Builders of radio-controlled cars need a digital micro servo with metal gears to shift the gearbox. Light servos strip their teeth when a shift jams, and larger ones do not fit the mounting. This one must turn an ordinary horn to a commanded angle, survive a full stall and drop into existing chassis. It works in dry dust, with short moves and long holds, and is never immersed.

The buyer makes small precision components in plastic and metal. Its gear cutters go no finer than module 0.3, and its moulded holes hold their position only to about 0.05 mm. Assembly is by hand, with no individual setting of depth or angle. Works cost should stay under €9.

| Need | Target or limit |
|---|---|
| Volume | 30,000 a year |
| Stall torque at 6 V | 0.29 N m |
| Side load near the shaft tip, at stall | 29 N |
| Torque held for long | 0.1 N m |
| Commanded travel | 180° |
| Time for 60°, unloaded, 6 V | 0.14 s at most |
| Free play at the output | 1.5° at most |
| Electrical power | 5 W at most |
| Mass with lead | 15 g at most |
| Chassis window | 23.5 x 12.5 mm; servo enters from above, lead attached |
| Chassis screws | two M2, 28 mm apart |
| Depth below chassis plate | 22 mm at most |
| Height above the plate's top face | 14 mm at most |
| Horn | 20 serrations, 4.9 mm shaft, M2 centre screw |
| Receiver | JR-type plug, three 0.64 mm square pins at 2.54 mm |
| Command | 0.5 to 2.5 ms pulses at 50 Hz |
| Air temperature | -10 to 50 °C |

---

Heights are measured from the servo's underside.

**1. What a jammed shift does to the servo**

The 29 N side load is the stall torque taken at a 10 mm horn radius. Both loads act together, and the horn can point anywhere, so I add them in their worst directions. Long holds are a heat problem for the motor. Free play depends on tooth clearance and on where the bores lie.

**2. Fitting motor and angle sensor into 23.5 mm**

The case is 12.0 x 23.2 mm at its widest, with 0.8 mm walls, which leaves 21.6 mm of length inside. A motor lying down needs 15 mm and the potentiometer 8.6 mm, together 23.6 mm, so that layout fails. The motor stands upright instead, with the potentiometer beside it under the output.

A round 10 mm can at the motor's axis would reach 11.2 mm from the middle of the case; the inner wall is at 10.8. A can with flats 8 mm apart, facing the case ends, fits.

I choose a brushed motor. A brushless one needs a costlier drive, which the €9 aim does not allow. This motor stalls at 1.9 mN m and 0.8 A, and runs free at 20,000 rpm. Holding 0.1 N m takes about 0.8 x 0.1/0.29 = 0.276 A. With 6 V/0.8 A = 7.5 Ω, that is 0.57 W of heat, so I use the largest can that the width takes.

A full stall makes 0.8² x 7.5 = 4.8 W, which heats the 3.7 g motor by about 3 °C a second on average, and its winding faster. So the controller is to read the motor's current across a resistor in the bridge's ground, which isn't on the board yet, and hold it to 0.8 A. When a jam has lasted 1 s, it cuts the current to the 0.276 A of a long hold until the command changes. Both are left to its firmware, which is no part of this design. Whether the winding stands this, also jam after jam, is to be tested.

**3. A ratio between torque and speed**

I allow 4.7% torque loss for lead and bridge, and 0.9 efficiency a mesh. Four meshes need a ratio of at least 0.29/(0.0019 x 0.953 x 0.9⁴) = 244. The speed limit allows at most 280. I take 47:10, 48:12, 38:10 and 31:9, which gives 246.

Three stages lose less and would need 220, about 6.0 each. At 6.0 mm centres the pinion's pitch diameter would be 12/7.0 = 1.71 mm, and a 1.2 mm pin would leave no sound rim.

After the motor's own mesh, the drive crosses between two axes, a fixed pin and the output's own axis. Pinions are shifted outward, which thickens their teeth, and wheels inward. Unshifted, gear B's wheel would be 10.02 mm across in a room of about 10.18; shifted, it is 9.84.

**4. Teeth that survive the stall**

The last mesh carries 0.29 N m/4.65 mm = 62 N. Faces grow with load: 0.6, 0.8, 1.2 and 2.5 mm. I estimate 340 MPa at the output's tooth roots, still to be tested, which calls for hardened steel.

Three meshes are finer than module 0.3, so they cannot be cut here. Metal injection moulding makes wheel and pinion in one piece and, at 30,000 a year, can repay its moulds. Gears A, B and C are 42CrMo4, reamed and hardened. The output gear is 16MnCr5. Only its toothed rim is carburised, so its thread and key stay soft.

**5. Bore centres finer than the moulding**

The last mesh is thinned by 0.03 mm in all. Two bores each 0.02 mm out can close the centres by 0.04, which uses 2 x 0.04 x tan 20° = 0.029 mm. The 0.001 mm left must also cover the gears' runout and shrinkage in the cold, so the bores must be held closer. Two moulded bores each 0.05 mm out would use 0.073 mm and bind.

So the case parts are moulded in PA6-GF30, and their gear-axis bores and seats are milled. The lips and rebates that align the top cover are milled in the same set-ups, with 0.01 mm play a side. Glass-filled nylon also keeps the centres steadier between -10 and 50 °C than plain nylon.

A two-part case would close one side of the gear deck, so the motor or the gears could not be loaded. A middle case open at both ends carries the deck, with a cover above and below.

**6. One ball bearing, one plain bore**

A 5 x 8 x 2 mm ball bearing holds the output at the top. Below, a 1.4 mm shaft pressed into the output gear runs in the deck. The supports are 10.5 mm apart, middle to middle.

- Side load: 29 N acts 14.6 mm above the deck bore's middle, giving 40 N at the bearing and 11 N at the deck.
- Tooth load: 62/cos 20° = 66 N acts 6.15 mm above it, giving 39 N and 27 N.
- Worst sums: 79 N at the bearing and 39 N at the deck.
- Shaft: 39 N x 4.9 mm bends it with about 710 MPa where it enters the output gear, so its hardness must be specified to suit.

Gear B also loads this shaft, but its larger tooth force opposes the output's, so I leave it out. The deck bore sees 39/(1.4 x 1.6) = 17 MPa. A second ball bearing would wear less, but the cost aim decides for the plain bore.

A push on the horn goes through the shaft's collar into the deck after 0.15 mm. The potentiometer's rotor floats 0.3 mm, so it stays unloaded.

**7. Travel ends and angle sensing**

Flats at both ends of the shaft key the output gear and the potentiometer, so nobody sets an angle. A lug on the output gear meets the top cover 5° beyond each commanded end. That makes 190° between stops, inside the potentiometer's 220°.

At stall the lug presses with 0.29 N m/4.37 mm = 66 N on about 1.4 mm², or 47 MPa. These stops are for slow contact and teaching, not repeated blows at full speed.

**8. Getting the lead through the window**

A 23.2 mm case can tilt by arccos(23.2/23.5) = 9° in the window, so its lead end enters 3.7 mm ahead. The lead leaves along the floor, with its top below 1.9 mm, and passes first in a thin plate.

Its slot is open at the seam, so a lead already soldered and plugged can be laid in. A tongue of the middle case closes the slot to 0.95 mm over 1.2 mm cores, which grips them.

The board lies under the motor, with a hole for the motor's rear boss. Stepped lips run between the screw posts at both seams, except over the lead; a gasket would add cost that dry dust does not justify.

**Making**

- Top cover, middle case: injection moulded, then milled.
- Bottom cover: injection moulded.
- Output gear: metal injection moulded, turned, tapped, reamed, rim hardened, seat ground, nickel plated.
- Gears A, B and C: metal injection moulded, reamed, hardened.
- Motor pinion: metal injection moulded, used as sintered.
- Sensor shaft: cold headed with its collar, hardened and ground.
- Label: die-cut PET.
- Control board: two-layer FR4, parts on top.
- Bought: motor, potentiometer, bearing, 1.2 mm gear pin, four 1.2 x 22 screws, three-core lead, plug and contacts.

**Assembly and service**

1. Bond the pinion to the motor; press the bearing into the top cover.
2. Bond the motor into the middle case from below.
3. Press in the gear pin and stand the sensor shaft in the deck.
4. Add gears A, B and C with grease.
5. Press on the output gear at mid-travel, with a slotted anvil under the shaft.
6. Fit the top cover, then snap in the potentiometer from below.
7. Solder in the board with its lead.
8. Fit the bottom cover with the lead laid in its slot, drive the four screws and apply the label.
9. Creep to both stops and store their readings.

The four screws release both covers. The output gear then lifts out with the sensor shaft and gears B and C, since the shaft's collar lies under B; gear A follows.

**Check against the brief**

| Target | Verdict |
|---|---|
| Volume | Not shown: the processes suit it, but milling and hand assembly times are to be worked out; line capacity to be tested |
| Stall torque | 0.292 N m worked, under 1% to spare; a sensing resistor above 0.06 Ω would use that up and need a higher ratio; to be tested |
| Side load | 79 N at the bearing, to be tested against its static rating; deck wear also to be tested, and the shaft's fatigue worked out |
| Long hold | 0.57 W; temperature to be tested |
| Travel | Met: 180°, with 5° beyond each end |
| Speed | 60°/488°/s = 0.123 s, before gear drag and acceleration; to be tested |
| Free play | Teeth give 0.52°; about 1° with running fits. Bores 0.04 mm too far apart add about 0.5°, which leaves no margin: another reason for closer bores; to be tested |
| Power | Not met until the board has its sensing resistor and the firmware holds the 0.8 A limit: 6 V x 0.8 A, plus 5 mA for logic, is then 4.8 W. Without it, a stall at -10 °C, where the motor's copper has 12% less resistance, would draw 6²/(6.6 + 0.37 for lead and bridge) = 5.2 W. Full torque takes 0.76 A and 5 W allows 0.82 A, so the limit's accuracy is to be tested |
| Mass | About 13.5 g estimated without the lead's cores, which add over 1 g: too near the limit to call; to be tested by weighing, with a shorter lead if it is over |
| Window and lead | Case met: 23.2 x 12.0 mm; tilting to be tested in thick plates |
| Chassis screws | Met: 2.1 mm holes, 28 mm apart |
| Depth, height | Met: 20 mm; at most 12 mm |
| Horn, plug | Met: stated spline, M2 thread and pin pitch |
| Command | Provided for on the board; firmware to be tested |
| Temperature, dust | To be tested; there is no gasket |
| Works cost | Not costed; served by the brushed motor, single ball bearing and one-piece gears. Parts and labour are to be added up against €9 before release |

There is no clutch, so a shock from the wheels goes through every mesh. This stays open: the buyer must say how hard the shocks are, and if the teeth can't take them, the linkage needs a spring.

design.py (build123d, millimetres) builds the pieces and their assembly, and ends with product, the parts list, where each made piece names the folder of its shop programs. Its other words: bodies: what moves as one, the first standing still; joins: how the copies of a body hold; joints: a tree, each at 0 in the pose drawn; couples: gears, screws, belts and cables; cables: drawn only; order: each copy with the way it comes from, and how far; show: about six seconds of the product at work; yearly: how many are made in a year; spec: the ratings, loads, sizes and flows of such a product; drives: what moves each axis; tolerances: datums, sizes and fits that matter, by piece.

FILE: design.py
import math
from collections import namedtuple

from build123d import *


UP = (Align.CENTER, Align.CENTER, Align.MIN)
DOWN = (Align.CENTER, Align.CENTER, Align.MAX)

# Case. Its three parts share one origin, the middle of the underside; the label end is at -y.
CASE_W, CASE_L, CORNER_R = 12.0, 23.2, 1.1  # at the lower seam
LOWER_SEAM, UPPER_SEAM, LABEL_FACE = 6.3, 18.5, 25.0
DRAFT, COVER_DRAFT, CAP_DRAFT = 0.5, 1.0, 10.0
COVER_W, COVER_L, COVER_R = 11.8, 23.0, 1.0  # at the tabs' underside
EDGE_R, BASE_R, SMALL_R, SEAM_BREAK = 0.25, 0.4, 0.12, 0.08
WALL, DECK, THRUST_DECK, INSIDE_R = 0.8, 0.8, 1.3, 0.2
DECK_TOP = UPPER_SEAM - 0.7  # a shallow tray for the gears and their grease
COVER_WALL, CEILING = 0.8, 24.0
LIP_T, LIP_H, REBATE_W, REBATE_H = 0.35, 0.6, 1.0, 0.7  # stepped lips at both seams
LIP_SIDE, LIP_END = 15.6, 4.4  # their lengths between the screw posts
LIP_PLAY, REGISTER_PLAY = 0.06, 0.01  # a side, below and above: the upper lips set the cover's seats over the deck's
EDGE_BREAK, LEAD_IN, MOUTH = 0.1, 0.15, 0.3

# Mounting tabs: micro servo pattern, two M2 screws 28 apart
TAB_Z, TAB_T, TAB_SPAN, TAB_R = 20.0, 2.2, 32.0, 1.2
TAB_PITCH, TAB_HOLE, TAB_SLOT, TAB_SLOT_R = 28.0, 2.1, 1.1, 0.3

# Turret, lobe and label
TURRET_D, TURRET_TOP, TURRET_BLEND = 11.5, 28.5, 1.0
RING_D, RING_TOP = 9.7, 29.3
LOBE_D, PIP_D, PIP_TOP, PIP_R = 5.3, 2.9, 29.4, 0.35
LABEL_Y, LABEL_W, LABEL_L, LABEL_R, LABEL_T = -7.2, 9.5, 5.6, 1.0, 0.1
RECESS_PLAY, RECESS_DEPTH = 0.2, 0.15

# Case screws: thread-forming, 1.2 x 22
SCREW_X, SCREW_Y = 4.5, 10.1
SCREW_D, SCREW_L, SCREW_PITCH, THREAD_L = 1.2, 22.0, 0.4, 6.0
HEAD_D, HEAD_H, NOTCH_R, NOTCH_H = 2.6, 0.9, 1.35, 1.0
SCREW_HOLE, PILOT_D, PILOT_TOP, POST_R = 1.35, 0.8 * SCREW_D, 23.7, 1.45

# Gear train, 20 degree involutes with full round roots: 47/10 x 48/12 x 38/10 x 31/9 = 246:1
# Teeth this fine can't be hobbed here, so each wheel and its pinion are moulded in steel as one
Teeth = namedtuple("Teeth", "module count shift addendum thinned")
PRESSURE_ANGLE, SHIFT, LAST_SHIFT = 20, 0.45, 0.35
MOTOR_PINION, WHEEL_A = Teeth(0.2, 10, SHIFT, 0.9, 0.01), Teeth(0.2, 47, -SHIFT, 1, 0.03)
PINION_A, WHEEL_B = Teeth(0.2, 12, SHIFT, 0.9, 0.01), Teeth(0.2, 48, -SHIFT, 1.05, 0.03)
PINION_B, WHEEL_C = Teeth(0.25, 10, SHIFT, 0.9, 0.01), Teeth(0.25, 38, -SHIFT, 1, 0.02)
PINION_C, WHEEL_OUT = Teeth(0.3, 9, LAST_SHIFT, 0.95, 0.01), Teeth(0.3, 31, -LAST_SHIFT, 0.9, 0.02)
FACE_A, FACE_B, FACE_C, FACE_OUT = 0.6, 0.8, 1.2, 2.5
END_PLAY, OUTPUT_FLOAT = 0.05, 0.15  # at each end of a gear; the output between its bearing and the deck
GAP_AB, GAP_BC, GAP_C_OUT = 0.5, 0.35, 0.4  # between the wheels: 0.2 is left with all end play against them
RUNNING_FIT, SLIP_FIT, BOND_FIT = 0.02, 0.01, 0.02  # play on the diameter; with the thinned teeth the output has 1 degree of lost motion
PIN_PRESS, BEARING_PRESS = 0.012, 0.03  # interference in the case
GEAR_MOUTH, BOSS_H, GEAR_BORE_BAND = 0.2, 0.1, 0.016


def centres(pinion, wheel):
    return pinion.module * (pinion.count + wheel.count) / 2


# The three axes, and the undersides of the four wheels. Gears, pin and shaft run greased.
# A mould here can't hold the centres that these teeth need, so bores and register are milled after moulding
OUTPUT_Y = 5.5
PIN_Y = OUTPUT_Y - centres(PINION_C, WHEEL_OUT)
MOTOR_Y = PIN_Y - centres(MOTOR_PINION, WHEEL_A)
A_Z = DECK_TOP + BOSS_H + END_PLAY
B_Z = A_Z + FACE_A + GAP_AB
C_Z = B_Z + FACE_B + GAP_BC
OUT_Z = C_Z + FACE_C + GAP_C_OUT
OUT_TOP = OUT_Z + FACE_OUT
C_TOP = OUT_TOP + GEAR_MOUTH
STOP_Z = OUT_TOP + 0.1  # the cover over the output's teeth

# Output: micro servo spline, 20 serrations on 4.9, with an M2 thread for the horn's screw
SPLINE_D, SPLINE_ROOT, SPLINE_TEETH, SPLINE_LAND = 4.9, 4.3, 20, 0.14
SPLINE_TIP, SPLINE_L, SPLINE_CHAMFER = 32.0, 2.9, 0.25
HORN_THREAD, HORN_PITCH, HORN_DEPTH, HORN_SINK = 2.0, 0.4, 4.0, 2.3
HORN_DRILL, HORN_DRILL_DEPTH = 1.6, 4.9
SHAFT_HOLE = 5.3
BEARING_ID, BEARING_OD, BEARING_W, BEARING_Z = 5.0, 8.0, 2.0, 26.4  # MR85
INNER_RING_D, OUTER_RING_D, SHOULDER_D = 5.8, 7.2, 7.0
SEAT_D, SEAT_LEAD = BEARING_ID - 0.005, 0.3  # slides in the inner ring, which keeps its own clearance
BEARING_SEAT = BEARING_OD - BEARING_PRESS
TRAVEL, OVERTRAVEL = 90, 5
LUG_R, LUG_ANGLE, LUG_H = 4.85, 20, BEARING_Z - 0.1 - OUT_TOP  # the stop on the output gear
TURRET_ROOM, LOBE_ROOM, TRACK_TOP = 9.9, 3.9, BEARING_Z + 0.1

# Gear pin: pressed to the floor of its seat in the deck, and a slip fit in the cover
PIN_D, PIN_L, PIN_Z, PIN_BOSS_D = 1.2, 12.0, 15.4, 2.8
PIN_GRIP, PIN_SEAT, PIN_SEAT_TOP, PIN_BORE = PIN_D - PIN_PRESS, PIN_D + SLIP_FIT, PIN_Z + PIN_L + 0.4, PIN_D + RUNNING_FIT

# Sensor shaft: it stands in the deck on its collar, which takes a push on the spline, and is gear B's axle
# Its upper flats key the output gear, and its lower flats, in line with them, the potentiometer
SENSOR_D, SENSOR_Z, SENSOR_TOP, SENSOR_FLATS = 1.4, 13.4, 26.1, 1.0
LOWER_FLATS_L, UPPER_FLATS_L, KEY_L, KEY_GRIP = 2.7, 1.9, 1.6, 0.02
COLLAR_D, COLLAR_Z, COLLAR_TOP = 2.2, DECK_TOP + OUTPUT_FLOAT, B_Z - END_PLAY
SENSOR_L, SENSOR_RUN, SENSOR_PILOT, SENSOR_BOSS_D = SENSOR_TOP - SENSOR_Z, SENSOR_D + RUNNING_FIT, SENSOR_D + SLIP_FIT, 3.0

# Motor: flat can of size M20, 10 x 8 x 15
MOTOR_D, MOTOR_FLATS, MOTOR_L, MOTOR_CAP = 10.0, 8.0, 15.0, 1.5
MOTOR_NOSE_D, MOTOR_NOSE_H, MOTOR_TAIL_D, MOTOR_TAIL_H = 4.0, 0.6, 3.0, 0.9
NOSE_SEAT = MOTOR_NOSE_D + BOND_FIT
MOTOR_SHAFT_D, MOTOR_SHAFT_OUT, MOTOR_FLAT, MOTOR_FLAT_L = 1.0, 2.3, 0.15, 1.65  # D-cut shaft
PINION_DEPTH, PINION_CAP = 1.55, 0.4  # the pinion's blind bore stops on the shaft's end
TERMINAL_X, TERMINAL_W, TERMINAL_T, TERMINAL_L = 3.2, 1.0, 0.2, 0.9
DECK_UNDER = DECK_TOP - DECK
MOTOR_PINION_Z = DECK_UNDER + MOTOR_SHAFT_OUT - PINION_DEPTH
POCKET_PLAY, RIB_T, RIB_Z = 0.1, 0.9, 12.5  # adhesive fills the play

# Potentiometer: 9 mm, hollow rotor. A pilot under the deck centres it, four ribs clock it and its two hooks hold it
POT_W, POT_L, POT_H, POT_CHAMFER, POT_TOP = 9.0, 8.6, 3.4, 2.0, DECK_TOP - THRUST_DECK
POT_ROTOR_D, POT_RECESS_D, POT_RECESS_H, POT_FLOAT = 3.0, 6.6, 2.1, 0.3
POT_PILOT_H, POT_PILOT_PLAY, POT_RIB_PITCH, POT_PINCH = 0.5, 0.04, 3.6, 0.02
HOOK_W, HOOK_T, HOOK_ROOT, HOOK_BARB, HOOK_H, HOOK_GAP = 1.8, 0.4, 2.8, 0.3, 0.7, 0.25
CATCH_ROOM = 0.15  # the deck is sunk under each barb, so that it springs over before the body seats
LEG_X, LEG_Y, LEG_PITCH, LEG_D = 3.7, 4.6, 1.5, 0.5

# Control board
BOARD_W, BOARD_L, BOARD_T, BOARD_CHAMFER = 9.7, 18.2, 0.6, 2.65
BOARD_TOP = DECK_UNDER - MOTOR_L
BOARD_Z = BOARD_TOP - BOARD_T
TAIL_HOLE, TERMINAL_HOLE, LEG_HOLE, WIRE_HOLE = 3.3, 1.2, 0.7, 0.7
WIRE_PAD_Y, WIRE_PAD_PITCH = 7.9, 1.6
REST_W, REST_L, REST_GAP = 0.8, 9.0, 0.15  # two ledges in the bottom cover, under its long edges

# Lead, and its JR-type plug: three sockets at 2.54 pitch for 0.64 square pins
WIRE_D = 1.2
# It leaves along the floor, low enough to tilt through a 23.5 mounting window, by a slot in the bottom cover
# A dovetailed tongue of the middle case shuts the slot and pinches the insulation by a fifth, as strain relief
LEAD_NOTCH_W, LEAD_NOTCH_H, TONGUE_DRAFT, DOVETAIL = 3.8, 0.95, 3.0, 0.3
LEAD_Z = WALL + LEAD_NOTCH_H / 2
PLUG_W, PLUG_L, PLUG_T, PLUG_PITCH, PLUG_GRIP, PLUG_BEVEL = 7.9, 14.0, 2.7, 2.54, 5.0, 0.5
PLUG_CELL, PLUG_MOUTH, PLUG_NOSE = 1.9, 1.0, 0.8
WINDOW_Y, WINDOW_L, LATCH_Y, LATCH_W = 8.8, 1.6, 5.0, 1.3
CONTACT_W, CONTACT_T, CRIMP_Y = 1.7, 0.2, 2.0
PLUG_AT, PLUG_HEADING, PLUG_ROLL = (-11.4, 43.5), 75, 49
# The ribbon's middle core from the case to the plug: x, y, z, and its lean from upright
LEAD_WAY = [
    (0.0, 13.6, 1.3, 90), (-0.2, 18.0, 1.6, 65), (-2.0, 23.0, 2.0, 35), (-4.9, 27.1, 2.0, 25), (-9.2, 32.2, 2.0, 10),
    (-14.4, 35.8, 2.0, 0), (-20.8, 36.2, 2.0, -5), (-26.0, 33.3, 2.0, -10), (-29.4, 27.7, 2.0, -15), (-30.1, 21.1, 2.0, -5),
    (-27.9, 14.9, 2.0, 10), (-23.3, 11.4, 2.0, 20), (-18.0, 10.7, 2.0, 20), (-11.1, 12.3, 2.2, 15), (-5.1, 15.7, 3.8, 10),
    (-1.1, 20.0, 6.1, 15), (-0.1, 24.5, 6.3, 20), (-2.1, 30.3, 6.3, 15), (-7.6, 35.7, 6.3, 10), (-13.6, 37.4, 6.3, 5),
    (-19.3, 36.9, 6.3, 0), (-24.3, 34.4, 6.3, 0), (-28.0, 29.4, 6.3, -5), (-28.2, 23.0, 6.3, -10), (-24.9, 17.4, 6.5, -10),
    (-17.6, 13.0, 6.8, 5), (-10.5, 12.2, 7.8, 10), (-4.0, 13.8, 9.0, 15), (0.9, 17.3, 8.4, 20), (3.1, 23.1, 7.3, 25),
    (0.6, 31.7, 6.2, 10), (-4.4, 38.6, 5.1, -15),
]


def slope(degrees):
    return math.tan(math.radians(degrees))


def polar(radius, degrees):
    return Vector(radius, 0).rotate(Axis.Z, degrees)


def level(z):
    return Plane.XY.offset(z)


def drafted(sketch, start, end, angle=DRAFT, end_r=None):
    """The sketch raised from one height to another, with every side leaning in by the angle, and its far edges rounded."""
    with BuildPart(mode=Mode.PRIVATE) as prism:
        extrude(level(start) * sketch, amount=end - start)
        sides = prism.faces().filter_by(Axis.Z, reverse=True)
        draft(sides, Plane(origin=(0, 0, start), z_dir=(0, 0, end - start)), angle)
        if end_r:
            fillet(prism.edges().group_by(Axis.Z)[-1 if end > start else 0], end_r)
    return prism.part


def screw_places():
    return GridLocations(2 * SCREW_X, 2 * SCREW_Y, 2, 2)


def corner_blocks(radius, ends=(-1, 1)):
    """The corners at these ends of the case, each bounded inward by the radius about its screw."""
    reach = 3
    with BuildSketch(mode=Mode.PRIVATE) as corners:
        with Locations(*[(0, end * (SCREW_Y + reach)) for end in ends]), GridLocations(2 * (SCREW_X + reach), 0, 2, 1):
            RectangleRounded(2 * (reach + radius), 2 * (reach + radius), radius)
    return corners.sketch


def room(width, length, post_r, ends=(-1, 1)):
    """The inside of a case part, between its walls and the screw posts at these ends."""
    with BuildSketch(mode=Mode.PRIVATE) as inside:
        Rectangle(width, length)
        add(corner_blocks(post_r, ends), mode=Mode.SUBTRACT)
        on_walls = [v for v in inside.vertices() if abs(v.X) > width / 2 - 0.01 or abs(v.Y) > length / 2 - 0.01]
        fillet([v for v in on_walls if math.copysign(1, v.Y) in ends], EDGE_R)
        if -1 not in ends:
            fillet(inside.vertices().group_by(Axis.Y)[0], COVER_R)
    return inside.sketch


def walls(width, length, lead_end=True):
    """The middle of each wall of a room, with x pointing outward, and the length of the lip there."""
    return [(Rot(Z=angle) * Pos(X=across / 2), lip) for angle, across, lip in
            ((0, width, LIP_SIDE), (180, width, LIP_SIDE), (-90, length, LIP_END), (90, length, LIP_END)) if lead_end or angle != 90]


def lips(width, length, z, stock=0.0, lead_end=True):
    """A seam's lips along the walls of a room, each with a lead-in; stock is what their outer faces keep for milling."""
    with BuildPart(mode=Mode.PRIVATE) as strips:
        for place, lip in walls(width, length, lead_end):
            with BuildSketch(Plane(Pos(Z=z) * place * Rot(X=90))):
                Polygon((0, 0), (LIP_T + stock, 0), (LIP_T + stock, LIP_H - LEAD_IN - stock), (LIP_T - LEAD_IN, LIP_H), (0, LIP_H), align=None)
            extrude(amount=lip / 2, both=True)
    return strips.part


def rebates(width, length, play, lead_end=True):
    """The round-ended rebates that take those lips."""
    with BuildSketch(mode=Mode.PRIVATE) as strips:
        for place, lip in walls(width, length, lead_end):
            with Locations(place * Pos(X=LIP_T + play - REBATE_W / 2)):
                SlotCenterToCenter(lip + 2 * LIP_PLAY, REBATE_W, rotation=90)
    return strips.sketch


def notch_width(z):
    """The lead's slot at a height, on the outside of the case."""
    return LEAD_NOTCH_W + 2 * (z - WALL) * slope(TONGUE_DRAFT)


def dovetail(bottom, top, play=0.0):
    """The tongue in the end wall; with play, its slot, which runs out through both faces of the wall."""
    past, half = MOUTH if play else 0, notch_width(top) / 2 + play
    outer, inner = CASE_L / 2 - (top - LOWER_SEAM) * slope(DRAFT) + past, ROOM_L / 2 - past
    side = [(half, outer), (half, CASE_L / 2 - EDGE_R), (half + DOVETAIL, ROOM_L / 2 + EDGE_R), (half + DOVETAIL, inner)]
    with BuildPart(mode=Mode.PRIVATE) as wedge:
        with BuildSketch(level(top)):
            Polygon(*[(-x, y) for x, y in side], *reversed(side), align=None)
        extrude(amount=top - bottom, dir=(0, 0, -1))
        root = Plane(origin=(0, 0, top), z_dir=(0, 0, -1))
        draft(wedge.faces().filter_by(lambda f: abs(f.normal_at().X) > 0.1), root, TONGUE_DRAFT)
        draft(wedge.faces().filter_by(Axis.Y), root, DRAFT)
    return wedge.part


def mouth(bore, size=MOUTH):
    """The cone that leads a shaft into a bore from below."""
    return Cone(bore / 2 + size, bore / 2 - size, 2 * size, align=UP, mode=Mode.PRIVATE)


def sector(radius, middle, angle):
    with BuildSketch(mode=Mode.PRIVATE) as slice_:
        with BuildLine():
            arc = CenterArc((0, 0), radius, middle - angle / 2, angle)
            Polyline(arc @ 1, (0, 0), arc @ 0)
        make_face()
    return slice_.sketch


def with_flats(diameter, flats):
    with BuildSketch(mode=Mode.PRIVATE) as outline:
        Circle(diameter / 2)
        Rectangle(2 * diameter, flats, mode=Mode.INTERSECT)
    return outline.sketch


def tip_radius(teeth):
    return teeth.module * (teeth.count / 2 + teeth.shift + teeth.addendum)


def gear_outline(teeth, tooth_at=None, gap_at=None):
    """An involute gear with a tooth, or a gap, centred on the given angle. One arc, tangent to both flanks, is the root of each gap."""
    alpha, pitch = math.radians(PRESSURE_ANGLE), 360 / teeth.count
    base, tip = teeth.module * teeth.count / 2 * math.cos(alpha), tip_radius(teeth)
    foot = max(base, teeth.module * (teeth.count / 2 + teeth.shift - 0.85))
    thickness = math.pi / 2 + 2 * teeth.shift * math.tan(alpha) - teeth.thinned / teeth.module

    def lean(radius):
        return math.acos(min(1, base / radius))

    def half(radius):
        return math.degrees(thickness / teeth.count + math.tan(alpha) - alpha - math.tan(lean(radius)) + lean(radius))

    flank = [foot + (tip - foot) * share for share in (0, 0.15, 0.4, 0.7, 1)]
    first = tooth_at if gap_at is None else gap_at + pitch / 2
    with BuildSketch(mode=Mode.PRIVATE) as outline:
        with BuildLine():
            for k in range(teeth.count):
                at = first + k * pitch
                Spline(*[polar(r, at - half(r)) for r in flank])
                CenterArc((0, 0), tip, at - half(tip), 2 * half(tip))
                Spline(*[polar(r, at + half(r)) for r in reversed(flank)])
                TangentArc(polar(foot, at + half(foot)), polar(foot, at + pitch - half(foot)),
                           tangent=polar(-1, at + half(foot) - math.degrees(lean(foot))))
        make_face()
    return outline.sketch


def spline_outline():
    pitch, half = 360 / SPLINE_TEETH, math.degrees(SPLINE_LAND / SPLINE_D)
    tooth = [(SPLINE_D, -half), (SPLINE_D, half), (SPLINE_ROOT, pitch / 2 - half), (SPLINE_ROOT, pitch / 2 + half)]
    with BuildSketch(mode=Mode.PRIVATE) as outline:
        Polygon(*[polar(d / 2, k * pitch + at) for k in range(SPLINE_TEETH) for d, at in tooth], align=None)
    return outline.sketch


ROOM_W, ROOM_L = CASE_W - 2 * WALL, CASE_L - 2 * WALL
COVER_ROOM_W, COVER_ROOM_L = COVER_W - 2 * COVER_WALL, COVER_L - 2 * COVER_WALL


def make_top_cover(stock=0.0):
    """Stock is what the moulding keeps a side in the rebates and in the seats of the bearing and the gear pin."""
    with BuildPart() as cover:
        # gear housing and its skirt, drafted both ways from the tabs' underside
        with BuildSketch(level(TAB_Z)) as plan:
            RectangleRounded(COVER_W, COVER_L, COVER_R)
        extrude(amount=LABEL_FACE - TAB_Z, taper=COVER_DRAFT)
        fillet(cover.edges().group_by(Axis.Z)[-1], EDGE_R)
        extrude(plan.sketch, amount=UPPER_SEAM - TAB_Z, taper=DRAFT)
        chamfer(cover.edges().group_by(Axis.Z)[0], SEAM_BREAK)
        # tabs with their slotted holes
        with BuildSketch(mode=Mode.PRIVATE) as tabs:
            RectangleRounded(COVER_W, TAB_SPAN, TAB_R)
            with GridLocations(0, TAB_PITCH, 1, 2):
                Circle(TAB_HOLE / 2, mode=Mode.SUBTRACT)
            with GridLocations(0, TAB_SPAN, 1, 2):
                Rectangle(TAB_SLOT, TAB_SPAN - TAB_PITCH, mode=Mode.SUBTRACT)
            fillet([v for v in tabs.vertices() if abs(abs(v.X) - TAB_SLOT / 2) < 0.01], TAB_SLOT_R)
        add(drafted(tabs.sketch, TAB_Z, TAB_Z + TAB_T, COVER_DRAFT, end_r=SMALL_R))
        # turret over the output gear, with the lobe over the last pinion
        with BuildSketch(mode=Mode.PRIVATE) as turret:
            with Locations(Pos(Y=OUTPUT_Y) * Rot(Z=-90)):
                Circle(TURRET_D / 2)
            with Locations(Pos(Y=PIN_Y) * Rot(Z=90)):
                Circle(LOBE_D / 2)
            fillet(turret.vertices(), TURRET_BLEND)
        add(drafted(turret.sketch, LABEL_FACE - 2 * EDGE_R, TURRET_TOP, COVER_DRAFT, end_r=EDGE_R))
        # ring over the bearing, pip over the gear pin
        for y, diameter, top, edge in ((OUTPUT_Y, RING_D, RING_TOP, SMALL_R), (PIN_Y, PIP_D, PIP_TOP, PIP_R)):
            with BuildPart():
                with BuildSketch(level(TURRET_TOP)), Locations((0, y)):
                    Circle(diameter / 2)
                cap = extrude(amount=top - TURRET_TOP, taper=CAP_DRAFT)
                fillet(cap.edges().group_by(Axis.Z)[-1], edge)
        with Locations((0, LABEL_Y, LABEL_FACE)):
            Box(LABEL_W + RECESS_PLAY, LABEL_L + RECESS_PLAY, RECESS_DEPTH, align=DOWN, mode=Mode.SUBTRACT)
        # gear room and the rebates for the middle case's lips
        add(drafted(room(COVER_ROOM_W, COVER_ROOM_L, NOTCH_R), UPPER_SEAM, CEILING, end_r=INSIDE_R), mode=Mode.SUBTRACT)
        extrude(level(UPPER_SEAM) * rebates(COVER_ROOM_W, COVER_ROOM_L, REGISTER_PLAY - stock), amount=REBATE_H, mode=Mode.SUBTRACT)
        with Locations((0, OUTPUT_Y, STOP_Z)):  # the turret's room runs out through the ceiling's fillet
            Cylinder(TURRET_ROOM / 2, STOP_Z - CEILING + INSIDE_R, align=DOWN, mode=Mode.SUBTRACT)
        with Locations((0, PIN_Y, CEILING)):
            Cylinder(LOBE_ROOM / 2, C_TOP + END_PLAY - CEILING, align=UP, mode=Mode.SUBTRACT)
        # the lug's track: its two ends are the hard stops
        track = sector(TURRET_ROOM / 2, 90, 2 * (TRAVEL + OVERTRAVEL) + LUG_ANGLE)
        extrude(Pos(0, OUTPUT_Y, CEILING) * track, amount=TRACK_TOP - CEILING, mode=Mode.SUBTRACT)
        # bearing seat with its shoulder and the output's hole; one lead-in lies under the stop, the other over the track
        seat, shoulder, relief = BEARING_SEAT / 2 - stock, BEARING_Z + BEARING_W - stock, BEARING_Z + BEARING_W + 0.1
        with BuildSketch(Plane.XZ.offset(-OUTPUT_Y)):
            Polygon((0, STOP_Z), (seat + MOUTH + stock, STOP_Z), (seat, STOP_Z + MOUTH + stock), (seat, shoulder), (SHOULDER_D / 2, shoulder),
                    (SHOULDER_D / 2, relief), (SHAFT_HOLE / 2, relief), (SHAFT_HOLE / 2, RING_TOP), (0, RING_TOP), align=None)
        revolve(axis=Axis((0, OUTPUT_Y, 0), (0, 0, 1)), mode=Mode.SUBTRACT)
        with BuildPart(mode=Mode.SUBTRACT):
            add(Pos(0, OUTPUT_Y, TRACK_TOP) * mouth(BEARING_SEAT))
            extrude(Pos(0, OUTPUT_Y, CEILING) * track, amount=TURRET_TOP - CEILING, mode=Mode.INTERSECT)
        # blind holes for the gear pin and the screws
        with Locations((0, PIN_Y, C_TOP + END_PLAY)):
            Cylinder(PIN_SEAT / 2 - stock, PIN_SEAT_TOP - C_TOP - END_PLAY, align=UP, mode=Mode.SUBTRACT)
            add(mouth(PIN_SEAT, GEAR_MOUTH), mode=Mode.SUBTRACT)
        with Locations(level(UPPER_SEAM)), screw_places():
            Cylinder(PILOT_D / 2, PILOT_TOP - UPPER_SEAM, align=UP, mode=Mode.SUBTRACT)
            Cone(SCREW_HOLE / 2, PILOT_D / 2, SCREW_PITCH, align=UP, mode=Mode.SUBTRACT)
    return cover.part


def make_middle_case(stock=0.0):
    """Stock is what the moulding keeps a side on the lips and in the bores of the three axes."""
    with BuildPart() as case:
        with BuildSketch(level(LOWER_SEAM)):
            RectangleRounded(CASE_W, CASE_L, CORNER_R)
        extrude(amount=UPPER_SEAM - LOWER_SEAM, taper=DRAFT)
        chamfer(case.edges().group_by(Axis.Z)[0] + case.edges().group_by(Axis.Z)[-1], SEAM_BREAK)
        # tray over the deck and room under it; beside the motor the screws run in open grooves
        extrude(level(DECK_TOP) * room(COVER_ROOM_W, COVER_ROOM_L, NOTCH_R), amount=UPPER_SEAM - DECK_TOP, mode=Mode.SUBTRACT)
        add(drafted(room(ROOM_W, ROOM_L, POST_R, ends=[1]), LOWER_SEAM, DECK_UNDER, end_r=INSIDE_R), mode=Mode.SUBTRACT)
        # ribs that hang from the deck: the motor's pocket and the potentiometer's
        flat, wall_x, wall_y = MOTOR_FLATS / 2 + POCKET_PLAY, ROOM_W / 2 + 0.2, ROOM_L / 2 + 0.2
        with Locations((0, MOTOR_Y + flat + RIB_T / 2, DECK_TOP)):  # thick under the output, where a horn is pressed on
            Box(2 * wall_x, wall_y - MOTOR_Y - flat - RIB_T / 2, THRUST_DECK, align=(Align.CENTER, Align.MIN, Align.MAX))
        with BuildSketch(level(DECK_UNDER)):
            with Locations((0, MOTOR_Y + flat)):
                Rectangle(2 * wall_x, RIB_T, align=(Align.CENTER, Align.MIN))
            with Locations((0, MOTOR_Y - flat)):
                Rectangle(RIB_T, wall_y + MOTOR_Y - flat, align=(Align.CENTER, Align.MAX))
            rib = wall_x - POT_W / 2 + POT_PINCH
            with Locations((0, OUTPUT_Y)), GridLocations(2 * wall_x - rib, POT_RIB_PITCH, 2, 2):
                Rectangle(rib, RIB_T)
        extrude(amount=RIB_Z - DECK_UNDER, taper=DRAFT)
        # the potentiometer's pilot, and the windows and catches for its hooks
        with BuildPart():
            with Locations((0, OUTPUT_Y, POT_TOP)):
                pilot = Cylinder((POT_RECESS_D - POT_PILOT_PLAY) / 2, POT_PILOT_H, align=DOWN)
                chamfer(pilot.edges().group_by(Axis.Z)[0], LEAD_IN)
                Hole(POT_RECESS_D / 2 - WALL)
        with BuildSketch(level(DECK_TOP)), Locations((0, OUTPUT_Y)), PolarLocations(POT_W / 2 - HOOK_T, 2):
            Rectangle(HOOK_T + HOOK_BARB + HOOK_GAP, HOOK_W + 2 * HOOK_GAP, align=(Align.MIN, Align.CENTER))
        extrude(amount=-THRUST_DECK, mode=Mode.SUBTRACT)
        with BuildSketch(level(DECK_TOP)), Locations((0, OUTPUT_Y)), PolarLocations(POT_W / 2 - HOOK_T, 2):
            Rectangle(HOOK_BARB + HOOK_GAP, HOOK_W + 2 * HOOK_GAP, align=(Align.MAX, Align.CENTER))
        extrude(amount=-CATCH_ROOM, mode=Mode.SUBTRACT)
        # bosses for the sensor shaft and the gear pin, with gear A's thrust face
        with Locations((0, OUTPUT_Y, POT_TOP)):
            Cylinder(SENSOR_BOSS_D / 2, POT_PILOT_H, align=DOWN)
        with Locations((0, PIN_Y, DECK_TOP + BOSS_H)):
            Cylinder(PIN_BOSS_D / 2, DECK_TOP + BOSS_H - PIN_Z + WALL, align=DOWN)
        # seams: lips above, rebates and the tongue over the lead below
        add(lips(COVER_ROOM_W, COVER_ROOM_L, UPPER_SEAM, stock))
        extrude(level(LOWER_SEAM) * rebates(ROOM_W, ROOM_L, LIP_PLAY, lead_end=False), amount=REBATE_H, mode=Mode.SUBTRACT)
        add(dovetail(WALL + LEAD_NOTCH_H, LOWER_SEAM + SEAM_BREAK))
        # bores of the three axes, and the screws' holes
        with Locations((0, MOTOR_Y, DECK_TOP)):
            Hole(NOSE_SEAT / 2 - stock, DECK)
        with Locations((0, MOTOR_Y, DECK_UNDER)):
            add(mouth(NOSE_SEAT, LEAD_IN), mode=Mode.SUBTRACT)
        with Locations((0, PIN_Y, DECK_TOP + BOSS_H)):
            CounterSinkHole(PIN_GRIP / 2 - stock, PIN_GRIP / 2 + LEAD_IN, DECK_TOP + BOSS_H - PIN_Z, 60)
        with Locations((0, OUTPUT_Y, DECK_TOP)):
            CounterSinkHole(SENSOR_RUN / 2 - stock, SENSOR_RUN / 2 + EDGE_BREAK, THRUST_DECK + POT_PILOT_H, 90)
        with Locations(level(UPPER_SEAM)), screw_places():
            Hole(SCREW_HOLE / 2)
    return case.part


def make_bottom_cover():
    with BuildPart() as cover:
        with BuildSketch(level(LOWER_SEAM)):
            RectangleRounded(CASE_W, CASE_L, CORNER_R)
        extrude(amount=-LOWER_SEAM, taper=DRAFT)
        chamfer(cover.edges().group_by(Axis.Z)[-1], SEAM_BREAK)
        extrude(corner_blocks(NOTCH_R), amount=NOTCH_H, mode=Mode.SUBTRACT)
        fillet(cover.edges().group_by(Axis.Z)[0], BASE_R)
        # the room steps in over the notches: two of these ledges lie under the motor
        ledge = NOTCH_H + DECK
        narrower = 2 * (LOWER_SEAM - ledge) * slope(DRAFT)
        add(drafted(room(ROOM_W, ROOM_L, POST_R, ends=[1]), LOWER_SEAM, ledge), mode=Mode.SUBTRACT)
        add(drafted(room(ROOM_W - narrower, ROOM_L - narrower, NOTCH_R + DECK), ledge, WALL, end_r=INSIDE_R), mode=Mode.SUBTRACT)
        # rests for the board, the lead's slot and the lips
        with Locations(level(WALL)), GridLocations(ROOM_W - REST_W, 0, 2, 1):
            Box(REST_W, REST_L, BOARD_Z - REST_GAP - WALL, align=UP)
        add(dovetail(WALL, LOWER_SEAM, LIP_PLAY), mode=Mode.SUBTRACT)
        add(lips(ROOM_W, ROOM_L, LOWER_SEAM, lead_end=False))
        with Locations(level(LOWER_SEAM)), screw_places():
            Hole(SCREW_HOLE / 2)
    return cover.part


def make_label():
    with BuildPart() as label:
        with BuildSketch():
            RectangleRounded(LABEL_W, LABEL_L, LABEL_R)
        extrude(amount=LABEL_T)
    return label.part


def compound_gear(wheel, face, pinion, height, bore, wheel_meets, pinion_meets):
    """A wheel with the next stage's pinion standing on it; each is phased to the side where it meshes.
    The pinion's end is chamfered to just under its roots, which leads the next wheel in and leaves a plain thrust ring."""
    with BuildPart() as gear:
        extrude(gear_outline(pinion, tooth_at=pinion_meets), amount=height)
        ring = pinion.module * (pinion.count / 2 + pinion.shift - 1.4)
        Cone(ring + (tip_radius(pinion) - ring) * height / GEAR_MOUTH, ring, height, align=UP, mode=Mode.INTERSECT)
        extrude(gear_outline(wheel, gap_at=wheel_meets), amount=face)
        Hole(bore / 2)
        add(mouth(bore, GEAR_MOUTH), mode=Mode.SUBTRACT)
    return gear.part


def make_gear_a():
    return compound_gear(WHEEL_A, FACE_A, PINION_A, C_Z - END_PLAY - A_Z, PIN_BORE, -90, 90)


def make_gear_b():
    return compound_gear(WHEEL_B, FACE_B, PINION_B, OUT_Z - END_PLAY - B_Z, SENSOR_RUN, -90, -90)


def make_gear_c():
    return compound_gear(WHEEL_C, FACE_C, PINION_C, C_TOP - C_Z, PIN_BORE, 90, 90)


def d_section(play=0.0):
    """The end of the motor's shaft; with play, the bore that takes it."""
    with BuildSketch(mode=Mode.PRIVATE) as outline:
        Circle((MOTOR_SHAFT_D + play) / 2)
        with Locations((0, (MOTOR_SHAFT_D + play) / 2 - MOTOR_FLAT)):
            Rectangle(2 * MOTOR_SHAFT_D, MOTOR_SHAFT_D, align=(Align.CENTER, Align.MIN), mode=Mode.SUBTRACT)
    return outline.sketch


def make_motor_pinion():
    """Its rim is too thin for a press: the shaft's flat drives it, and retaining compound keeps it on."""
    with BuildPart() as pinion:
        extrude(gear_outline(MOTOR_PINION, tooth_at=90), amount=PINION_DEPTH + PINION_CAP)
        extrude(d_section(BOND_FIT), amount=PINION_DEPTH, mode=Mode.SUBTRACT)
        add(mouth(MOTOR_SHAFT_D, LEAD_IN), mode=Mode.SUBTRACT)
    return pinion.part


OUT_L, HUB_H, POCKET_H = SPLINE_TIP - OUT_Z, BEARING_Z - OUT_Z, SENSOR_TOP - OUT_Z


def output_blank(stock=0.0):
    """The output gear without its thread; stock is what the bearing seat and the pilot bore keep for cutting."""
    with BuildPart() as blank:
        extrude(gear_outline(WHEEL_OUT, gap_at=-90), amount=FACE_OUT)
        with BuildSketch(level(FACE_OUT)) as lug:
            add(sector(LUG_R, 90, LUG_ANGLE))
            fillet(lug.vertices().group_by(Axis.Y)[-1], EDGE_BREAK)
        extrude(amount=LUG_H)
        Cylinder(INNER_RING_D / 2, HUB_H, align=UP)
        Cylinder(SEAT_D / 2 + stock, OUT_L - SPLINE_L, align=UP)
        if not stock:
            seat = blank.faces().filter_by(GeomType.CYLINDER).sort_by(Axis.Z)[-1]
            chamfer(blank.edges().group_by(Axis.Z)[-1], SEAT_LEAD, (SEAT_D - SPLINE_D) / 2 - 0.01, reference=seat)
        with BuildPart():
            extrude(level(OUT_L - SPLINE_L) * spline_outline(), amount=SPLINE_L)
            with Locations((0, 0, OUT_L)):
                Cone(SPLINE_D / 2 - SPLINE_CHAMFER + SPLINE_L, SPLINE_D / 2 - SPLINE_CHAMFER, SPLINE_L, align=DOWN, mode=Mode.INTERSECT)
        # a round pilot carries the sensor shaft; its flatted end is pressed into the key above that, as far as the floor
        extrude(with_flats(SENSOR_D - KEY_GRIP, SENSOR_FLATS - KEY_GRIP), amount=POCKET_H, mode=Mode.SUBTRACT)
        if not stock:
            Cylinder(SENSOR_PILOT / 2, POCKET_H - KEY_L, align=UP, mode=Mode.SUBTRACT)
            with Locations((0, 0, POCKET_H - KEY_L)):
                Cone(SENSOR_PILOT / 2, SENSOR_PILOT / 2 - MOUTH, LEAD_IN, align=UP, mode=Mode.SUBTRACT)
        add(mouth(SENSOR_PILOT, GEAR_MOUTH), mode=Mode.SUBTRACT)
    return blank.part


def make_output_gear():
    with BuildPart() as output:
        add(output_blank())
        with Locations((0, 0, OUT_L)):
            Hole(HORN_DRILL / 2, HORN_DRILL_DEPTH)
            CounterSinkHole(HORN_THREAD / 2, HORN_SINK / 2, HORN_DEPTH, 90)
    return output.part


def make_sensor_shaft():
    with BuildPart() as shaft:
        Cylinder(SENSOR_D / 2, SENSOR_L, align=UP)
        chamfer(shaft.edges().filter_by(GeomType.CIRCLE), MOUTH)
        with Locations((0, 0, COLLAR_Z - SENSOR_Z)):
            Cylinder(COLLAR_D / 2, COLLAR_TOP - COLLAR_Z, align=UP)
        for z, length in ((0, LOWER_FLATS_L), (SENSOR_L - UPPER_FLATS_L, UPPER_FLATS_L)):
            with Locations(level(z)), GridLocations(0, SENSOR_FLATS + SENSOR_D, 1, 2):
                Box(SENSOR_D, SENSOR_D, length, align=UP, mode=Mode.SUBTRACT)
    return shaft.part


def make_gear_pin():
    with BuildPart() as pin:
        Cylinder(PIN_D / 2, PIN_L, align=UP)
        chamfer(pin.edges().filter_by(GeomType.CIRCLE), LEAD_IN)
    return pin.part


def bearing_ring(inside, outside):
    with BuildPart() as ring:
        Cylinder(outside / 2, BEARING_W, align=UP)
        Hole(inside / 2)
        chamfer(ring.edges().filter_by(GeomType.CIRCLE).filter_by(lambda e: round(2 * e.radius, 2) in (BEARING_ID, BEARING_OD)), 0.1)
    return ring.part


def make_bearing_inner_ring():
    return bearing_ring(BEARING_ID, INNER_RING_D)


def make_bearing_outer_ring():
    with BuildPart() as ring:
        add(bearing_ring(OUTER_RING_D, BEARING_OD))
        with BuildSketch(level(0.3)):
            Circle(OUTER_RING_D / 2)
            Circle(INNER_RING_D / 2 + 0.03, mode=Mode.SUBTRACT)
        extrude(amount=BEARING_W - 0.6)
    return ring.part


def make_case_screw():
    with BuildPart() as screw:
        Cylinder(HEAD_D / 2, HEAD_H, align=UP)
        fillet(screw.edges().group_by(Axis.Z)[-1], 0.45)
        Cylinder(SCREW_D / 2, SCREW_L, align=DOWN)
        chamfer(screw.edges().group_by(Axis.Z)[0], 0.3)
        with BuildSketch(level(HEAD_H)):
            Rectangle(1.4, 0.35)
            Rectangle(0.35, 1.4)
        extrude(amount=-0.6, mode=Mode.SUBTRACT)
    return screw.part


# The motor's pieces have their origin in its front face, but a terminal has it at its own top.
def make_motor_can():
    with BuildPart() as can:
        extrude(with_flats(MOTOR_D, MOTOR_FLATS), amount=MOTOR_CAP - MOTOR_L)
        fillet(can.edges().group_by(Axis.Z)[-1], 0.4)
        with GridLocations(6.4, 0, 2, 1):
            Hole(0.6, 0.5)
        Cylinder(MOTOR_NOSE_D / 2, MOTOR_NOSE_H, align=UP)
        Hole((MOTOR_SHAFT_D + RUNNING_FIT) / 2)
    return can.part


def make_motor_brush_cap():
    with BuildPart() as cap:
        extrude(level(-MOTOR_L) * with_flats(MOTOR_D, MOTOR_FLATS), amount=MOTOR_CAP)
        with Locations(level(-MOTOR_L)):
            Cylinder(MOTOR_TAIL_D / 2, MOTOR_TAIL_H, align=DOWN)
            Cylinder((MOTOR_SHAFT_D + RUNNING_FIT) / 2, MOTOR_CAP, align=UP, mode=Mode.SUBTRACT)
    return cap.part


def make_motor_terminal():
    with BuildPart() as tag:
        Box(TERMINAL_T, TERMINAL_W, TERMINAL_L, align=DOWN)
        chamfer(tag.edges().group_by(Axis.Z)[0].filter_by(Axis.X), 0.25)
    return tag.part


def make_motor_shaft():
    with BuildPart() as shaft:
        with Locations((0, 0, MOTOR_SHAFT_OUT)):
            Cylinder(MOTOR_SHAFT_D / 2, MOTOR_SHAFT_OUT + MOTOR_L - 2 * END_PLAY, align=DOWN)
        chamfer(shaft.edges().filter_by(GeomType.CIRCLE), LEAD_IN)
        with Locations((0, MOTOR_SHAFT_D - MOTOR_FLAT, MOTOR_SHAFT_OUT)):
            Box(MOTOR_SHAFT_D, MOTOR_SHAFT_D, MOTOR_FLAT_L, align=DOWN, mode=Mode.SUBTRACT)
    return shaft.part


# The potentiometer's pieces have their origin in its upper face, but a leg has it at its own top.
def make_potentiometer_body():
    with BuildPart() as body:
        Box(POT_W, POT_L, POT_H, align=DOWN)
        chamfer(body.edges().filter_by(Axis.Z), POT_CHAMFER)
        chamfer(body.edges().group_by(Axis.Z)[-1], MOUTH)
        Hole(POT_RECESS_D / 2, POT_RECESS_H)
        Hole((POT_ROTOR_D + POT_FLOAT / 2) / 2)
        # two hooks spring outward as they pass the deck
        back, front = POT_W / 2, POT_W / 2 - HOOK_T
        with PolarLocations(back, 2):
            Box(2 * (HOOK_T + HOOK_GAP), HOOK_W + 2 * HOOK_GAP, HOOK_ROOT, align=DOWN, mode=Mode.SUBTRACT)
        with BuildSketch(Plane.XZ):
            Polygon((front, -HOOK_ROOT), (back, -HOOK_ROOT), (back, THRUST_DECK + HOOK_H), (front + EDGE_BREAK, THRUST_DECK + HOOK_H),
                    (front - HOOK_BARB, THRUST_DECK), (front, THRUST_DECK), align=None)
            mirror(about=Plane.YZ)
        extrude(amount=HOOK_W / 2, both=True)
    return body.part


def make_potentiometer_rotor():
    """It is a light push on the shaft's flats, and floats up and down by more than the output does."""
    with BuildPart() as rotor:
        top = POT_PILOT_H + POT_FLOAT
        with Locations(level(-top)):
            Cylinder(POT_ROTOR_D / 2, POT_H - top, align=DOWN)
            Cylinder((POT_RECESS_D - POT_FLOAT) / 2, POT_RECESS_H - POT_FLOAT - top, align=DOWN)
            Cone(SENSOR_FLATS / 2, SENSOR_FLATS / 2 + 2 * MOUTH, MOUTH, align=DOWN, mode=Mode.SUBTRACT)
        extrude(with_flats(SENSOR_RUN, SENSOR_FLATS - SLIP_FIT), amount=-POT_H, mode=Mode.SUBTRACT)
    return rotor.part


def make_potentiometer_leg():
    with BuildPart() as leg:
        Cylinder(LEG_D / 2, POT_TOP - POT_H - BOARD_TOP + TERMINAL_L, align=DOWN)
    return leg.part


TERMINAL_PLACES = [(side * TERMINAL_X, MOTOR_Y) for side in (-1, 1)]
LEG_PLACES = [(LEG_X, LEG_Y + k * LEG_PITCH) for k in (-1, 0, 1)]  # logic supply, wiper, ground
WIRE_PLACES = [(k * WIRE_PAD_PITCH, WIRE_PAD_Y) for k in (1, 0, -1)]  # signal, supply, ground


def make_control_board():
    with BuildPart() as board:
        Box(BOARD_W, BOARD_L, BOARD_T, align=UP)
        chamfer(board.edges().filter_by(Axis.Z), BOARD_CHAMFER)
        for places, diameter in (([(0, MOTOR_Y)], TAIL_HOLE), (TERMINAL_PLACES, TERMINAL_HOLE), (LEG_PLACES, LEG_HOLE), (WIRE_PLACES, WIRE_HOLE)):
            with Locations(*places):
                Hole(diameter / 2)
    return board.part


# The plug's pieces run from its rear face along +y; the latches are on top.
def make_plug_housing():
    along = (Align.CENTER, Align.MIN, Align.CENTER)
    with BuildPart() as plug:
        Box(PLUG_W, PLUG_L, PLUG_T, align=(Align.CENTER, Align.MIN, Align.MIN))
        # two bevels key it in the receiver
        with BuildSketch(Plane.XZ.offset(-PLUG_L)), GridLocations(PLUG_W, 0, 2, 1):
            RegularPolygon(PLUG_BEVEL, 4)
        extrude(amount=PLUG_L - PLUG_GRIP, mode=Mode.SUBTRACT)
        with Locations((0, 0, PLUG_T / 2)), GridLocations(PLUG_PITCH, 0, 3, 1):
            Box(PLUG_CELL, PLUG_L - PLUG_NOSE, PLUG_CELL, align=along, mode=Mode.SUBTRACT)
            Box(PLUG_MOUTH, PLUG_L, PLUG_MOUTH, align=along, mode=Mode.SUBTRACT)
        with BuildSketch(level(PLUG_T)), Locations((0, LATCH_Y)), GridLocations(PLUG_PITCH, 0, 3, 1):
            Rectangle(PLUG_CELL, WINDOW_Y + WINDOW_L - LATCH_Y, align=(Align.CENTER, Align.MIN))
            Rectangle(LATCH_W, WINDOW_Y - LATCH_Y, align=(Align.CENTER, Align.MIN), mode=Mode.SUBTRACT)
        extrude(amount=-PLUG_T / 2, mode=Mode.SUBTRACT)
        with Locations((0, WINDOW_Y, (PLUG_T + PLUG_CELL) / 2)), GridLocations(PLUG_PITCH, 0, 3, 1):
            Box(LATCH_W, 0.8, 0.4, align=(Align.CENTER, Align.MAX, Align.MAX))
    return plug.part


def make_plug_contact():
    along = (Align.CENTER, Align.MIN, Align.CENTER)
    with BuildPart() as contact:
        with Locations((0, WINDOW_Y, 0)):
            Box(PLUG_CELL, PLUG_L - PLUG_NOSE - WINDOW_Y, PLUG_CELL, align=along)
            Box(PLUG_MOUTH, PLUG_L - PLUG_NOSE - WINDOW_Y, PLUG_MOUTH, align=along, mode=Mode.SUBTRACT)
        with BuildSketch(Plane.XZ.offset(-CRIMP_Y)):
            Circle(CONTACT_W / 2)
            Circle(WIRE_D / 2, mode=Mode.SUBTRACT)
        extrude(amount=-2 * CRIMP_Y)
        with Locations((0, CRIMP_Y, -WIRE_D / 2)):
            Box(PLUG_MOUTH, WINDOW_Y - CRIMP_Y, CONTACT_T, align=(Align.CENTER, Align.MIN, Align.MAX))
    return contact.part


PLUG_PLACE = Pos(*PLUG_AT, PLUG_W / 2 * math.sin(math.radians(PLUG_ROLL))) * Rot(Z=PLUG_HEADING) * Rot(Y=PLUG_ROLL)


def core(side):
    """One core of the lead, from the board's end under the tongue to its contact; side: 1 signal, 0 supply, -1 ground."""
    way = [((side * WIRE_D, y, LEAD_Z), (0, 1, 0)) for y in (BOARD_L / 2, CASE_L / 2)]
    mouth = PLUG_PLACE * Pos(-side * PLUG_PITCH, 0, PLUG_T / 2)
    middles = [Vector(0, CASE_L / 2, LEAD_Z), *[Vector(point[:3]) for point in LEAD_WAY], (PLUG_PLACE * Pos(Z=PLUG_T / 2)).position]
    for before, here, after, (*_, lean) in zip(middles, middles[1:], middles[2:], LEAD_WAY):
        heading = ((here - before).normalized() + (after - here).normalized()).normalized()
        right = heading.cross(Vector(0, 0, 1)).normalized()
        across = right.cross(heading) * math.cos(math.radians(lean)) + right * math.sin(math.radians(lean))
        way.append((here + across * side * WIRE_D, heading))
    inward = polar(1, PLUG_HEADING + 90)
    way += [(mouth.position, (inward + heading).normalized()), (mouth.position + inward * 2 * CRIMP_Y, inward)]
    return [["case", [round(v, 3) for v in point], [round(v, 3) for v in heading]] for point, heading in way]

if __name__ == "__main__":
    screw, terminal, leg, contact = make_case_screw(), make_motor_terminal(), make_potentiometer_leg(), make_plug_contact()
    motor, potentiometer = Location((0, MOTOR_Y, DECK_UNDER)), Location((0, OUTPUT_Y, POT_TOP))
    bearing = Location((0, OUTPUT_Y, BEARING_Z))
    assembly = Compound(children=[
        Location() * make_middle_case(),  # Middle case-1
        Location() * make_top_cover(),  # Top cover-1
        Location() * make_bottom_cover(),  # Bottom cover-1
        Location((0, LABEL_Y, LABEL_FACE - RECESS_DEPTH)) * make_label(),  # Label-1
        *[Pos(Z=NOTCH_H) * place * Rot(X=180) * screw for place in screw_places()],  # Case screw
        Location((0, OUTPUT_Y, OUT_Z)) * make_output_gear(),  # Output gear-1
        Location((0, OUTPUT_Y, SENSOR_Z)) * make_sensor_shaft(),  # Sensor shaft-1
        bearing * make_bearing_inner_ring(),  # Bearing inner ring-1
        bearing * make_bearing_outer_ring(),  # Bearing outer ring-1
        Location((0, PIN_Y, PIN_Z)) * make_gear_pin(),  # Gear pin-1
        Location((0, PIN_Y, A_Z)) * make_gear_a(),  # Gear A-1
        Location((0, OUTPUT_Y, B_Z)) * make_gear_b(),  # Gear B-1
        Location((0, PIN_Y, C_Z)) * make_gear_c(),  # Gear C-1
        Location((0, MOTOR_Y, MOTOR_PINION_Z)) * make_motor_pinion(),  # Motor pinion-1
        motor * make_motor_can(),  # Motor can-1
        motor * make_motor_brush_cap(),  # Motor brush cap-1
        motor * make_motor_shaft(),  # Motor shaft-1
        *[Location((x, y, BOARD_TOP)) * terminal for x, y in TERMINAL_PLACES],  # Motor terminal
        potentiometer * make_potentiometer_body(),  # Potentiometer body-1
        potentiometer * make_potentiometer_rotor(),  # Potentiometer rotor-1
        *[Location((x, y, POT_TOP - POT_H)) * leg for x, y in LEG_PLACES],  # Potentiometer leg
        Location((0, 0, BOARD_Z)) * make_control_board(),  # Control board-1
        PLUG_PLACE * make_plug_housing(),  # Plug housing-1
        *[PLUG_PLACE * Pos(k * PLUG_PITCH, 0, PLUG_T / 2) * contact for k in (-1, 0, 1)],  # Plug contact
    ])

CASE_PLASTIC = {"material": "PA6-GF30", "finish": "#26272a plastic"}
GEAR_STEEL = {"material": "alloy steel 42CrMo4", "finish": "steel"}
MOTOR = "brushed DC motor M20, 10 x 8 x 15, 6 V, 20000 rpm, 1.9 mN m and 0.8 A stalled, D-cut shaft"
POTENTIOMETER = "servo potentiometer 9 mm, 5k linear, 220 degrees, hollow rotor, snap-in"
BEARING = "ball bearing MR85, 5 x 8 x 2"
PLUG = "servo plug, JR type, 3 ways at 2.54, 3 A"
TERMINALS = ["Motor terminal-1", "Motor terminal-2"]
LEGS = [f"Potentiometer leg-{n}" for n in (1, 2, 3)]
CONTACTS = [f"Plug contact-{n}" for n in (1, 2, 3)]
SCREWS = [f"Case screw-{n}" for n in (1, 2, 3, 4)]
ABOVE, BELOW = [0, 0, 1], [0, 0, -1]


def hinge(name, y, z, **more):
    return {"name": name, "type": "hinge", "on": "case", "moves": name, "at": [0, y, z], "axis": [0, 0, 1], **more}


def mesh(follows, drive, pinion, wheel, between):
    return {"follows": follows, "drive": drive, "ratio": -wheel.count / pinion.count, "between": between}


def bore(y, z, diameter, grade):
    return {"at": [0, y, z], "d": round(diameter, 3), "size": grade, "position": 0.04}


product = {
    "name": "Digital metal-gear micro servo",
    "yearly": 30000,
    "pieces": {
        "Top cover": {"folder": "top_cover", **CASE_PLASTIC},
        "Middle case": {"folder": "middle_case", **CASE_PLASTIC},
        "Bottom cover": {"folder": "bottom_cover", **CASE_PLASTIC},
        "Label": {"folder": "label", "material": "PET", "finish": "#1c46c8 plastic"},
        "Output gear": {"folder": "output_gear", "material": "case-hardening steel 16MnCr5", "finish": "nickel"},
        "Gear A": {"folder": "gear_a", **GEAR_STEEL},
        "Gear B": {"folder": "gear_b", **GEAR_STEEL},
        "Gear C": {"folder": "gear_c", **GEAR_STEEL},
        "Motor pinion": {"folder": "motor_pinion", **GEAR_STEEL},
        "Sensor shaft": {"folder": "sensor_shaft", "material": "alloy steel 42CrMo4", "finish": "steel"},
        "Control board": {"folder": "control_board", "material": "FR4", "finish": "green"},
        "Gear pin": {"bought": "hardened dowel pin 1.2 m6 x 12, ground, 60 HRC", "material": "bearing steel 100Cr6", "finish": "steel"},
        "Bearing inner ring": {"bought": BEARING, "material": "bearing steel 100Cr6", "finish": "steel", "grams": 0.09},
        "Bearing outer ring": {"bought": BEARING, "material": "bearing steel 100Cr6", "finish": "steel", "grams": 0.17},
        "Case screw": {"bought": "thread-forming pan head screw for plastics 1.2 x 22, head 2.6, cross recess", "material": "steel", "finish": "nickel",
                       "threads": [{"male": True, "d": SCREW_D, "pitch": -SCREW_PITCH, "from": [0, 0, THREAD_L - SCREW_L], "to": [0, 0, -SCREW_L]}]},
        "Motor can": {"bought": MOTOR, "material": "steel", "finish": "zinc steel", "grams": 3.4},
        "Motor brush cap": {"bought": MOTOR, "material": "PA6-GF30", "finish": "black plastic", "grams": 0.2},
        "Motor terminal": {"bought": MOTOR, "material": "brass C260", "finish": "tin"},
        "Motor shaft": {"bought": MOTOR, "material": "stainless steel 420", "finish": "steel", "grams": 0.1},
        "Potentiometer body": {"bought": POTENTIOMETER, "material": "PBT-GF30", "finish": "#7fc36a plastic", "grams": 0.3},
        "Potentiometer rotor": {"bought": POTENTIOMETER, "material": "acetal (POM)", "finish": "black plastic", "grams": 0.08},
        "Potentiometer leg": {"bought": POTENTIOMETER, "material": "brass C260", "finish": "tin", "grams": 0.02},
        "Plug housing": {"bought": PLUG, "material": "PBT-GF30", "finish": "black plastic", "grams": 0.2},
        "Plug contact": {"bought": PLUG, "material": "phosphor bronze", "finish": "gold", "grams": 0.06},
    },
    "bodies": {
        "case": ["Middle case-1"],
        "output": ["Output gear-1", "Sensor shaft-1", "Bearing inner ring-1", "Potentiometer rotor-1"],
        "gear C": ["Gear C-1"],
        "gear B": ["Gear B-1"],
        "gear A": ["Gear A-1"],
        "rotor": ["Motor shaft-1", "Motor pinion-1"],
    },
    "joins": [
        ["Sensor shaft-1", "Output gear-1", "press"],  # on its flats
        ["Bearing outer ring-1", "Top cover-1", "press"],
        ["Gear pin-1", "Middle case-1", "press"],
        ["Motor pinion-1", "Motor shaft-1", "glue"],  # retaining compound, on the flat
        ["Motor can-1", "Middle case-1", "glue"],
        ["Potentiometer body-1", "Middle case-1", "snap"],
        ["Label-1", "Top cover-1", "glue"],
        *[[pin, "Control board-1", "solder"] for pin in TERMINALS + LEGS],
    ],
    "joints": [
        hinge("output", OUTPUT_Y, BEARING_Z, range=[-TRAVEL, TRAVEL]),  # commanded; the lug meets the cover 5 degrees further
        hinge("gear C", PIN_Y, C_Z),
        hinge("gear B", OUTPUT_Y, B_Z),
        hinge("gear A", PIN_Y, A_Z),
        hinge("rotor", MOTOR_Y, DECK_UNDER),
    ],
    "couples": [
        mesh("gear C", "output", PINION_C, WHEEL_OUT, ["Gear C-1", "Output gear-1"]),
        mesh("gear B", "gear C", PINION_B, WHEEL_C, ["Gear B-1", "Gear C-1"]),
        mesh("gear A", "gear B", PINION_A, WHEEL_B, ["Gear A-1", "Gear B-1"]),
        mesh("rotor", "gear A", MOTOR_PINION, WHEEL_A, ["Motor pinion-1", "Gear A-1"]),
    ],
    # At 6 V: 1.9 mN m, less 4.7% for lead and bridge, x 246 x 0.9 a mesh = 0.29 N m stalled; 20000 rpm / 246 = 488 degrees a second
    "drives": [{"joint": "output", "by": ["Motor can-1", "Motor shaft-1"], "rated": 0.1, "peak": 0.29, "speed": 485, "brake": False}],
    # Supply: 4.8 to 6 V (7.2 from a full pack), 1 A at most, from the receiver on the red and brown cores to J1. Cutting it stops the servo.
    # Logic: 3.3 V, 5 mA, from regulator U2, for controller U1 and the potentiometer.
    # Motor: 0.8 A stalled, from a bridge of 2.5 A MOSFETs, whose diagonals U1 switches with 2 microseconds of dead time; its terminals are soldered in at M1.
    # Potentiometer: its three legs are soldered into the board at RV1; the wiper goes to U1's converter.
    # Command: pulses of 0.5 to 2.5 ms at 50 Hz and 3 to 6 V on the orange core, through R1 to U1.
    # At the final test U1 creeps to both hard stops and stores their readings: neutral is their middle, and no command comes within 5 degrees of them.
    # U1 closes the loop by its firmware, which is no part of this design
    "cables": [{"d": WIRE_D, "finish": f"{colour} plastic", "through": core(side)} for side, colour in ((1, "#ff5f1a"), (0, "#d8141c"), (-1, "#5a2418"))],
    "order": [
        {"group": "motor", "steps": [
            {"put": ["Motor can-1", "Motor brush cap-1", "Motor shaft-1", *TERMINALS]},
            {"put": ["Motor pinion-1"], "from": ABOVE, "travel": 4}]},
        {"group": "cover", "steps": [
            {"put": ["Top cover-1"]},
            {"put": ["Bearing inner ring-1", "Bearing outer ring-1"], "from": BELOW, "travel": 12}]},
        {"put": ["Middle case-1"]},
        {"put": ["@motor"], "from": BELOW, "travel": 20},
        # Both axles stand in the deck before any gear goes on.
        {"put": ["Gear pin-1"], "from": ABOVE, "travel": 6},
        {"put": ["Sensor shaft-1"], "from": ABOVE, "travel": 8},
        {"put": ["Gear A-1"], "from": ABOVE, "travel": 14},
        {"put": ["Gear B-1"], "from": ABOVE, "travel": 14},
        {"put": ["Gear C-1"], "from": ABOVE, "travel": 14},
        # A slotted anvil under the sensor shaft holds its flats at mid-travel, and takes this press off the deck.
        {"put": ["Output gear-1"], "from": ABOVE, "travel": 10},
        {"put": ["@cover"], "from": ABOVE, "travel": 18},
        # The potentiometer comes set to mid-travel, and goes over the shaft's end in plain view.
        {"put": ["Potentiometer body-1", "Potentiometer rotor-1", *LEGS], "from": BELOW, "travel": 20},
        {"put": ["Control board-1"], "from": BELOW, "travel": 6},
        # The plug comes crimped on the lead, which is soldered to the board beforehand
        {"put": ["Plug housing-1", *CONTACTS], "from": ABOVE, "travel": 10},
        {"put": ["Bottom cover-1"], "from": BELOW, "travel": 10},
        {"put": SCREWS, "from": BELOW, "travel": 26},
        {"put": ["Label-1"], "from": ABOVE, "travel": 10},
    ],
    "show": [
        {"move": {"output": TRAVEL}, "seconds": 1.2},
        {"move": {"output": -TRAVEL}, "seconds": 2},
        {"move": {"output": 45}, "seconds": 1.6},
        {"move": {"output": 0}, "seconds": 1.2},
    ],
    "spec": {"grams": 13, "volts": 6, "watts": 5, "celsius": [-10, 50],
             "loads": [{"joint": "output", "newton_metres": 0.29},
                       {"on": "Output gear-1", "newtons": 29, "way": [1, 0, 0], "at": [0, OUTPUT_Y, SPLINE_TIP - 0.5]}],  # 3 kg on a 1 cm horn
             "mates": [["Output gear-1", "M2"], ["Top cover-1", f"holes {TAB_PITCH:g}"]]},
    "tolerances": {
        "Middle case": {"features": [bore(OUTPUT_Y, DECK_UNDER, SENSOR_RUN, "H8"), bore(PIN_Y, DECK_UNDER, PIN_GRIP, "H7"),
                                     bore(MOTOR_Y, DECK_TOP - DECK / 2, NOSE_SEAT, "H8")]},
        "Top cover": {"features": [bore(OUTPUT_Y, BEARING_Z + BEARING_W / 2, BEARING_SEAT, "H8"), bore(PIN_Y, BEARING_Z, PIN_SEAT, "H8")]},
        **{f"Gear {name}": {"features": [{"at": [0, 0, 1], "size": [0, GEAR_BORE_BAND]}]} for name in "ABC"},
    },
}
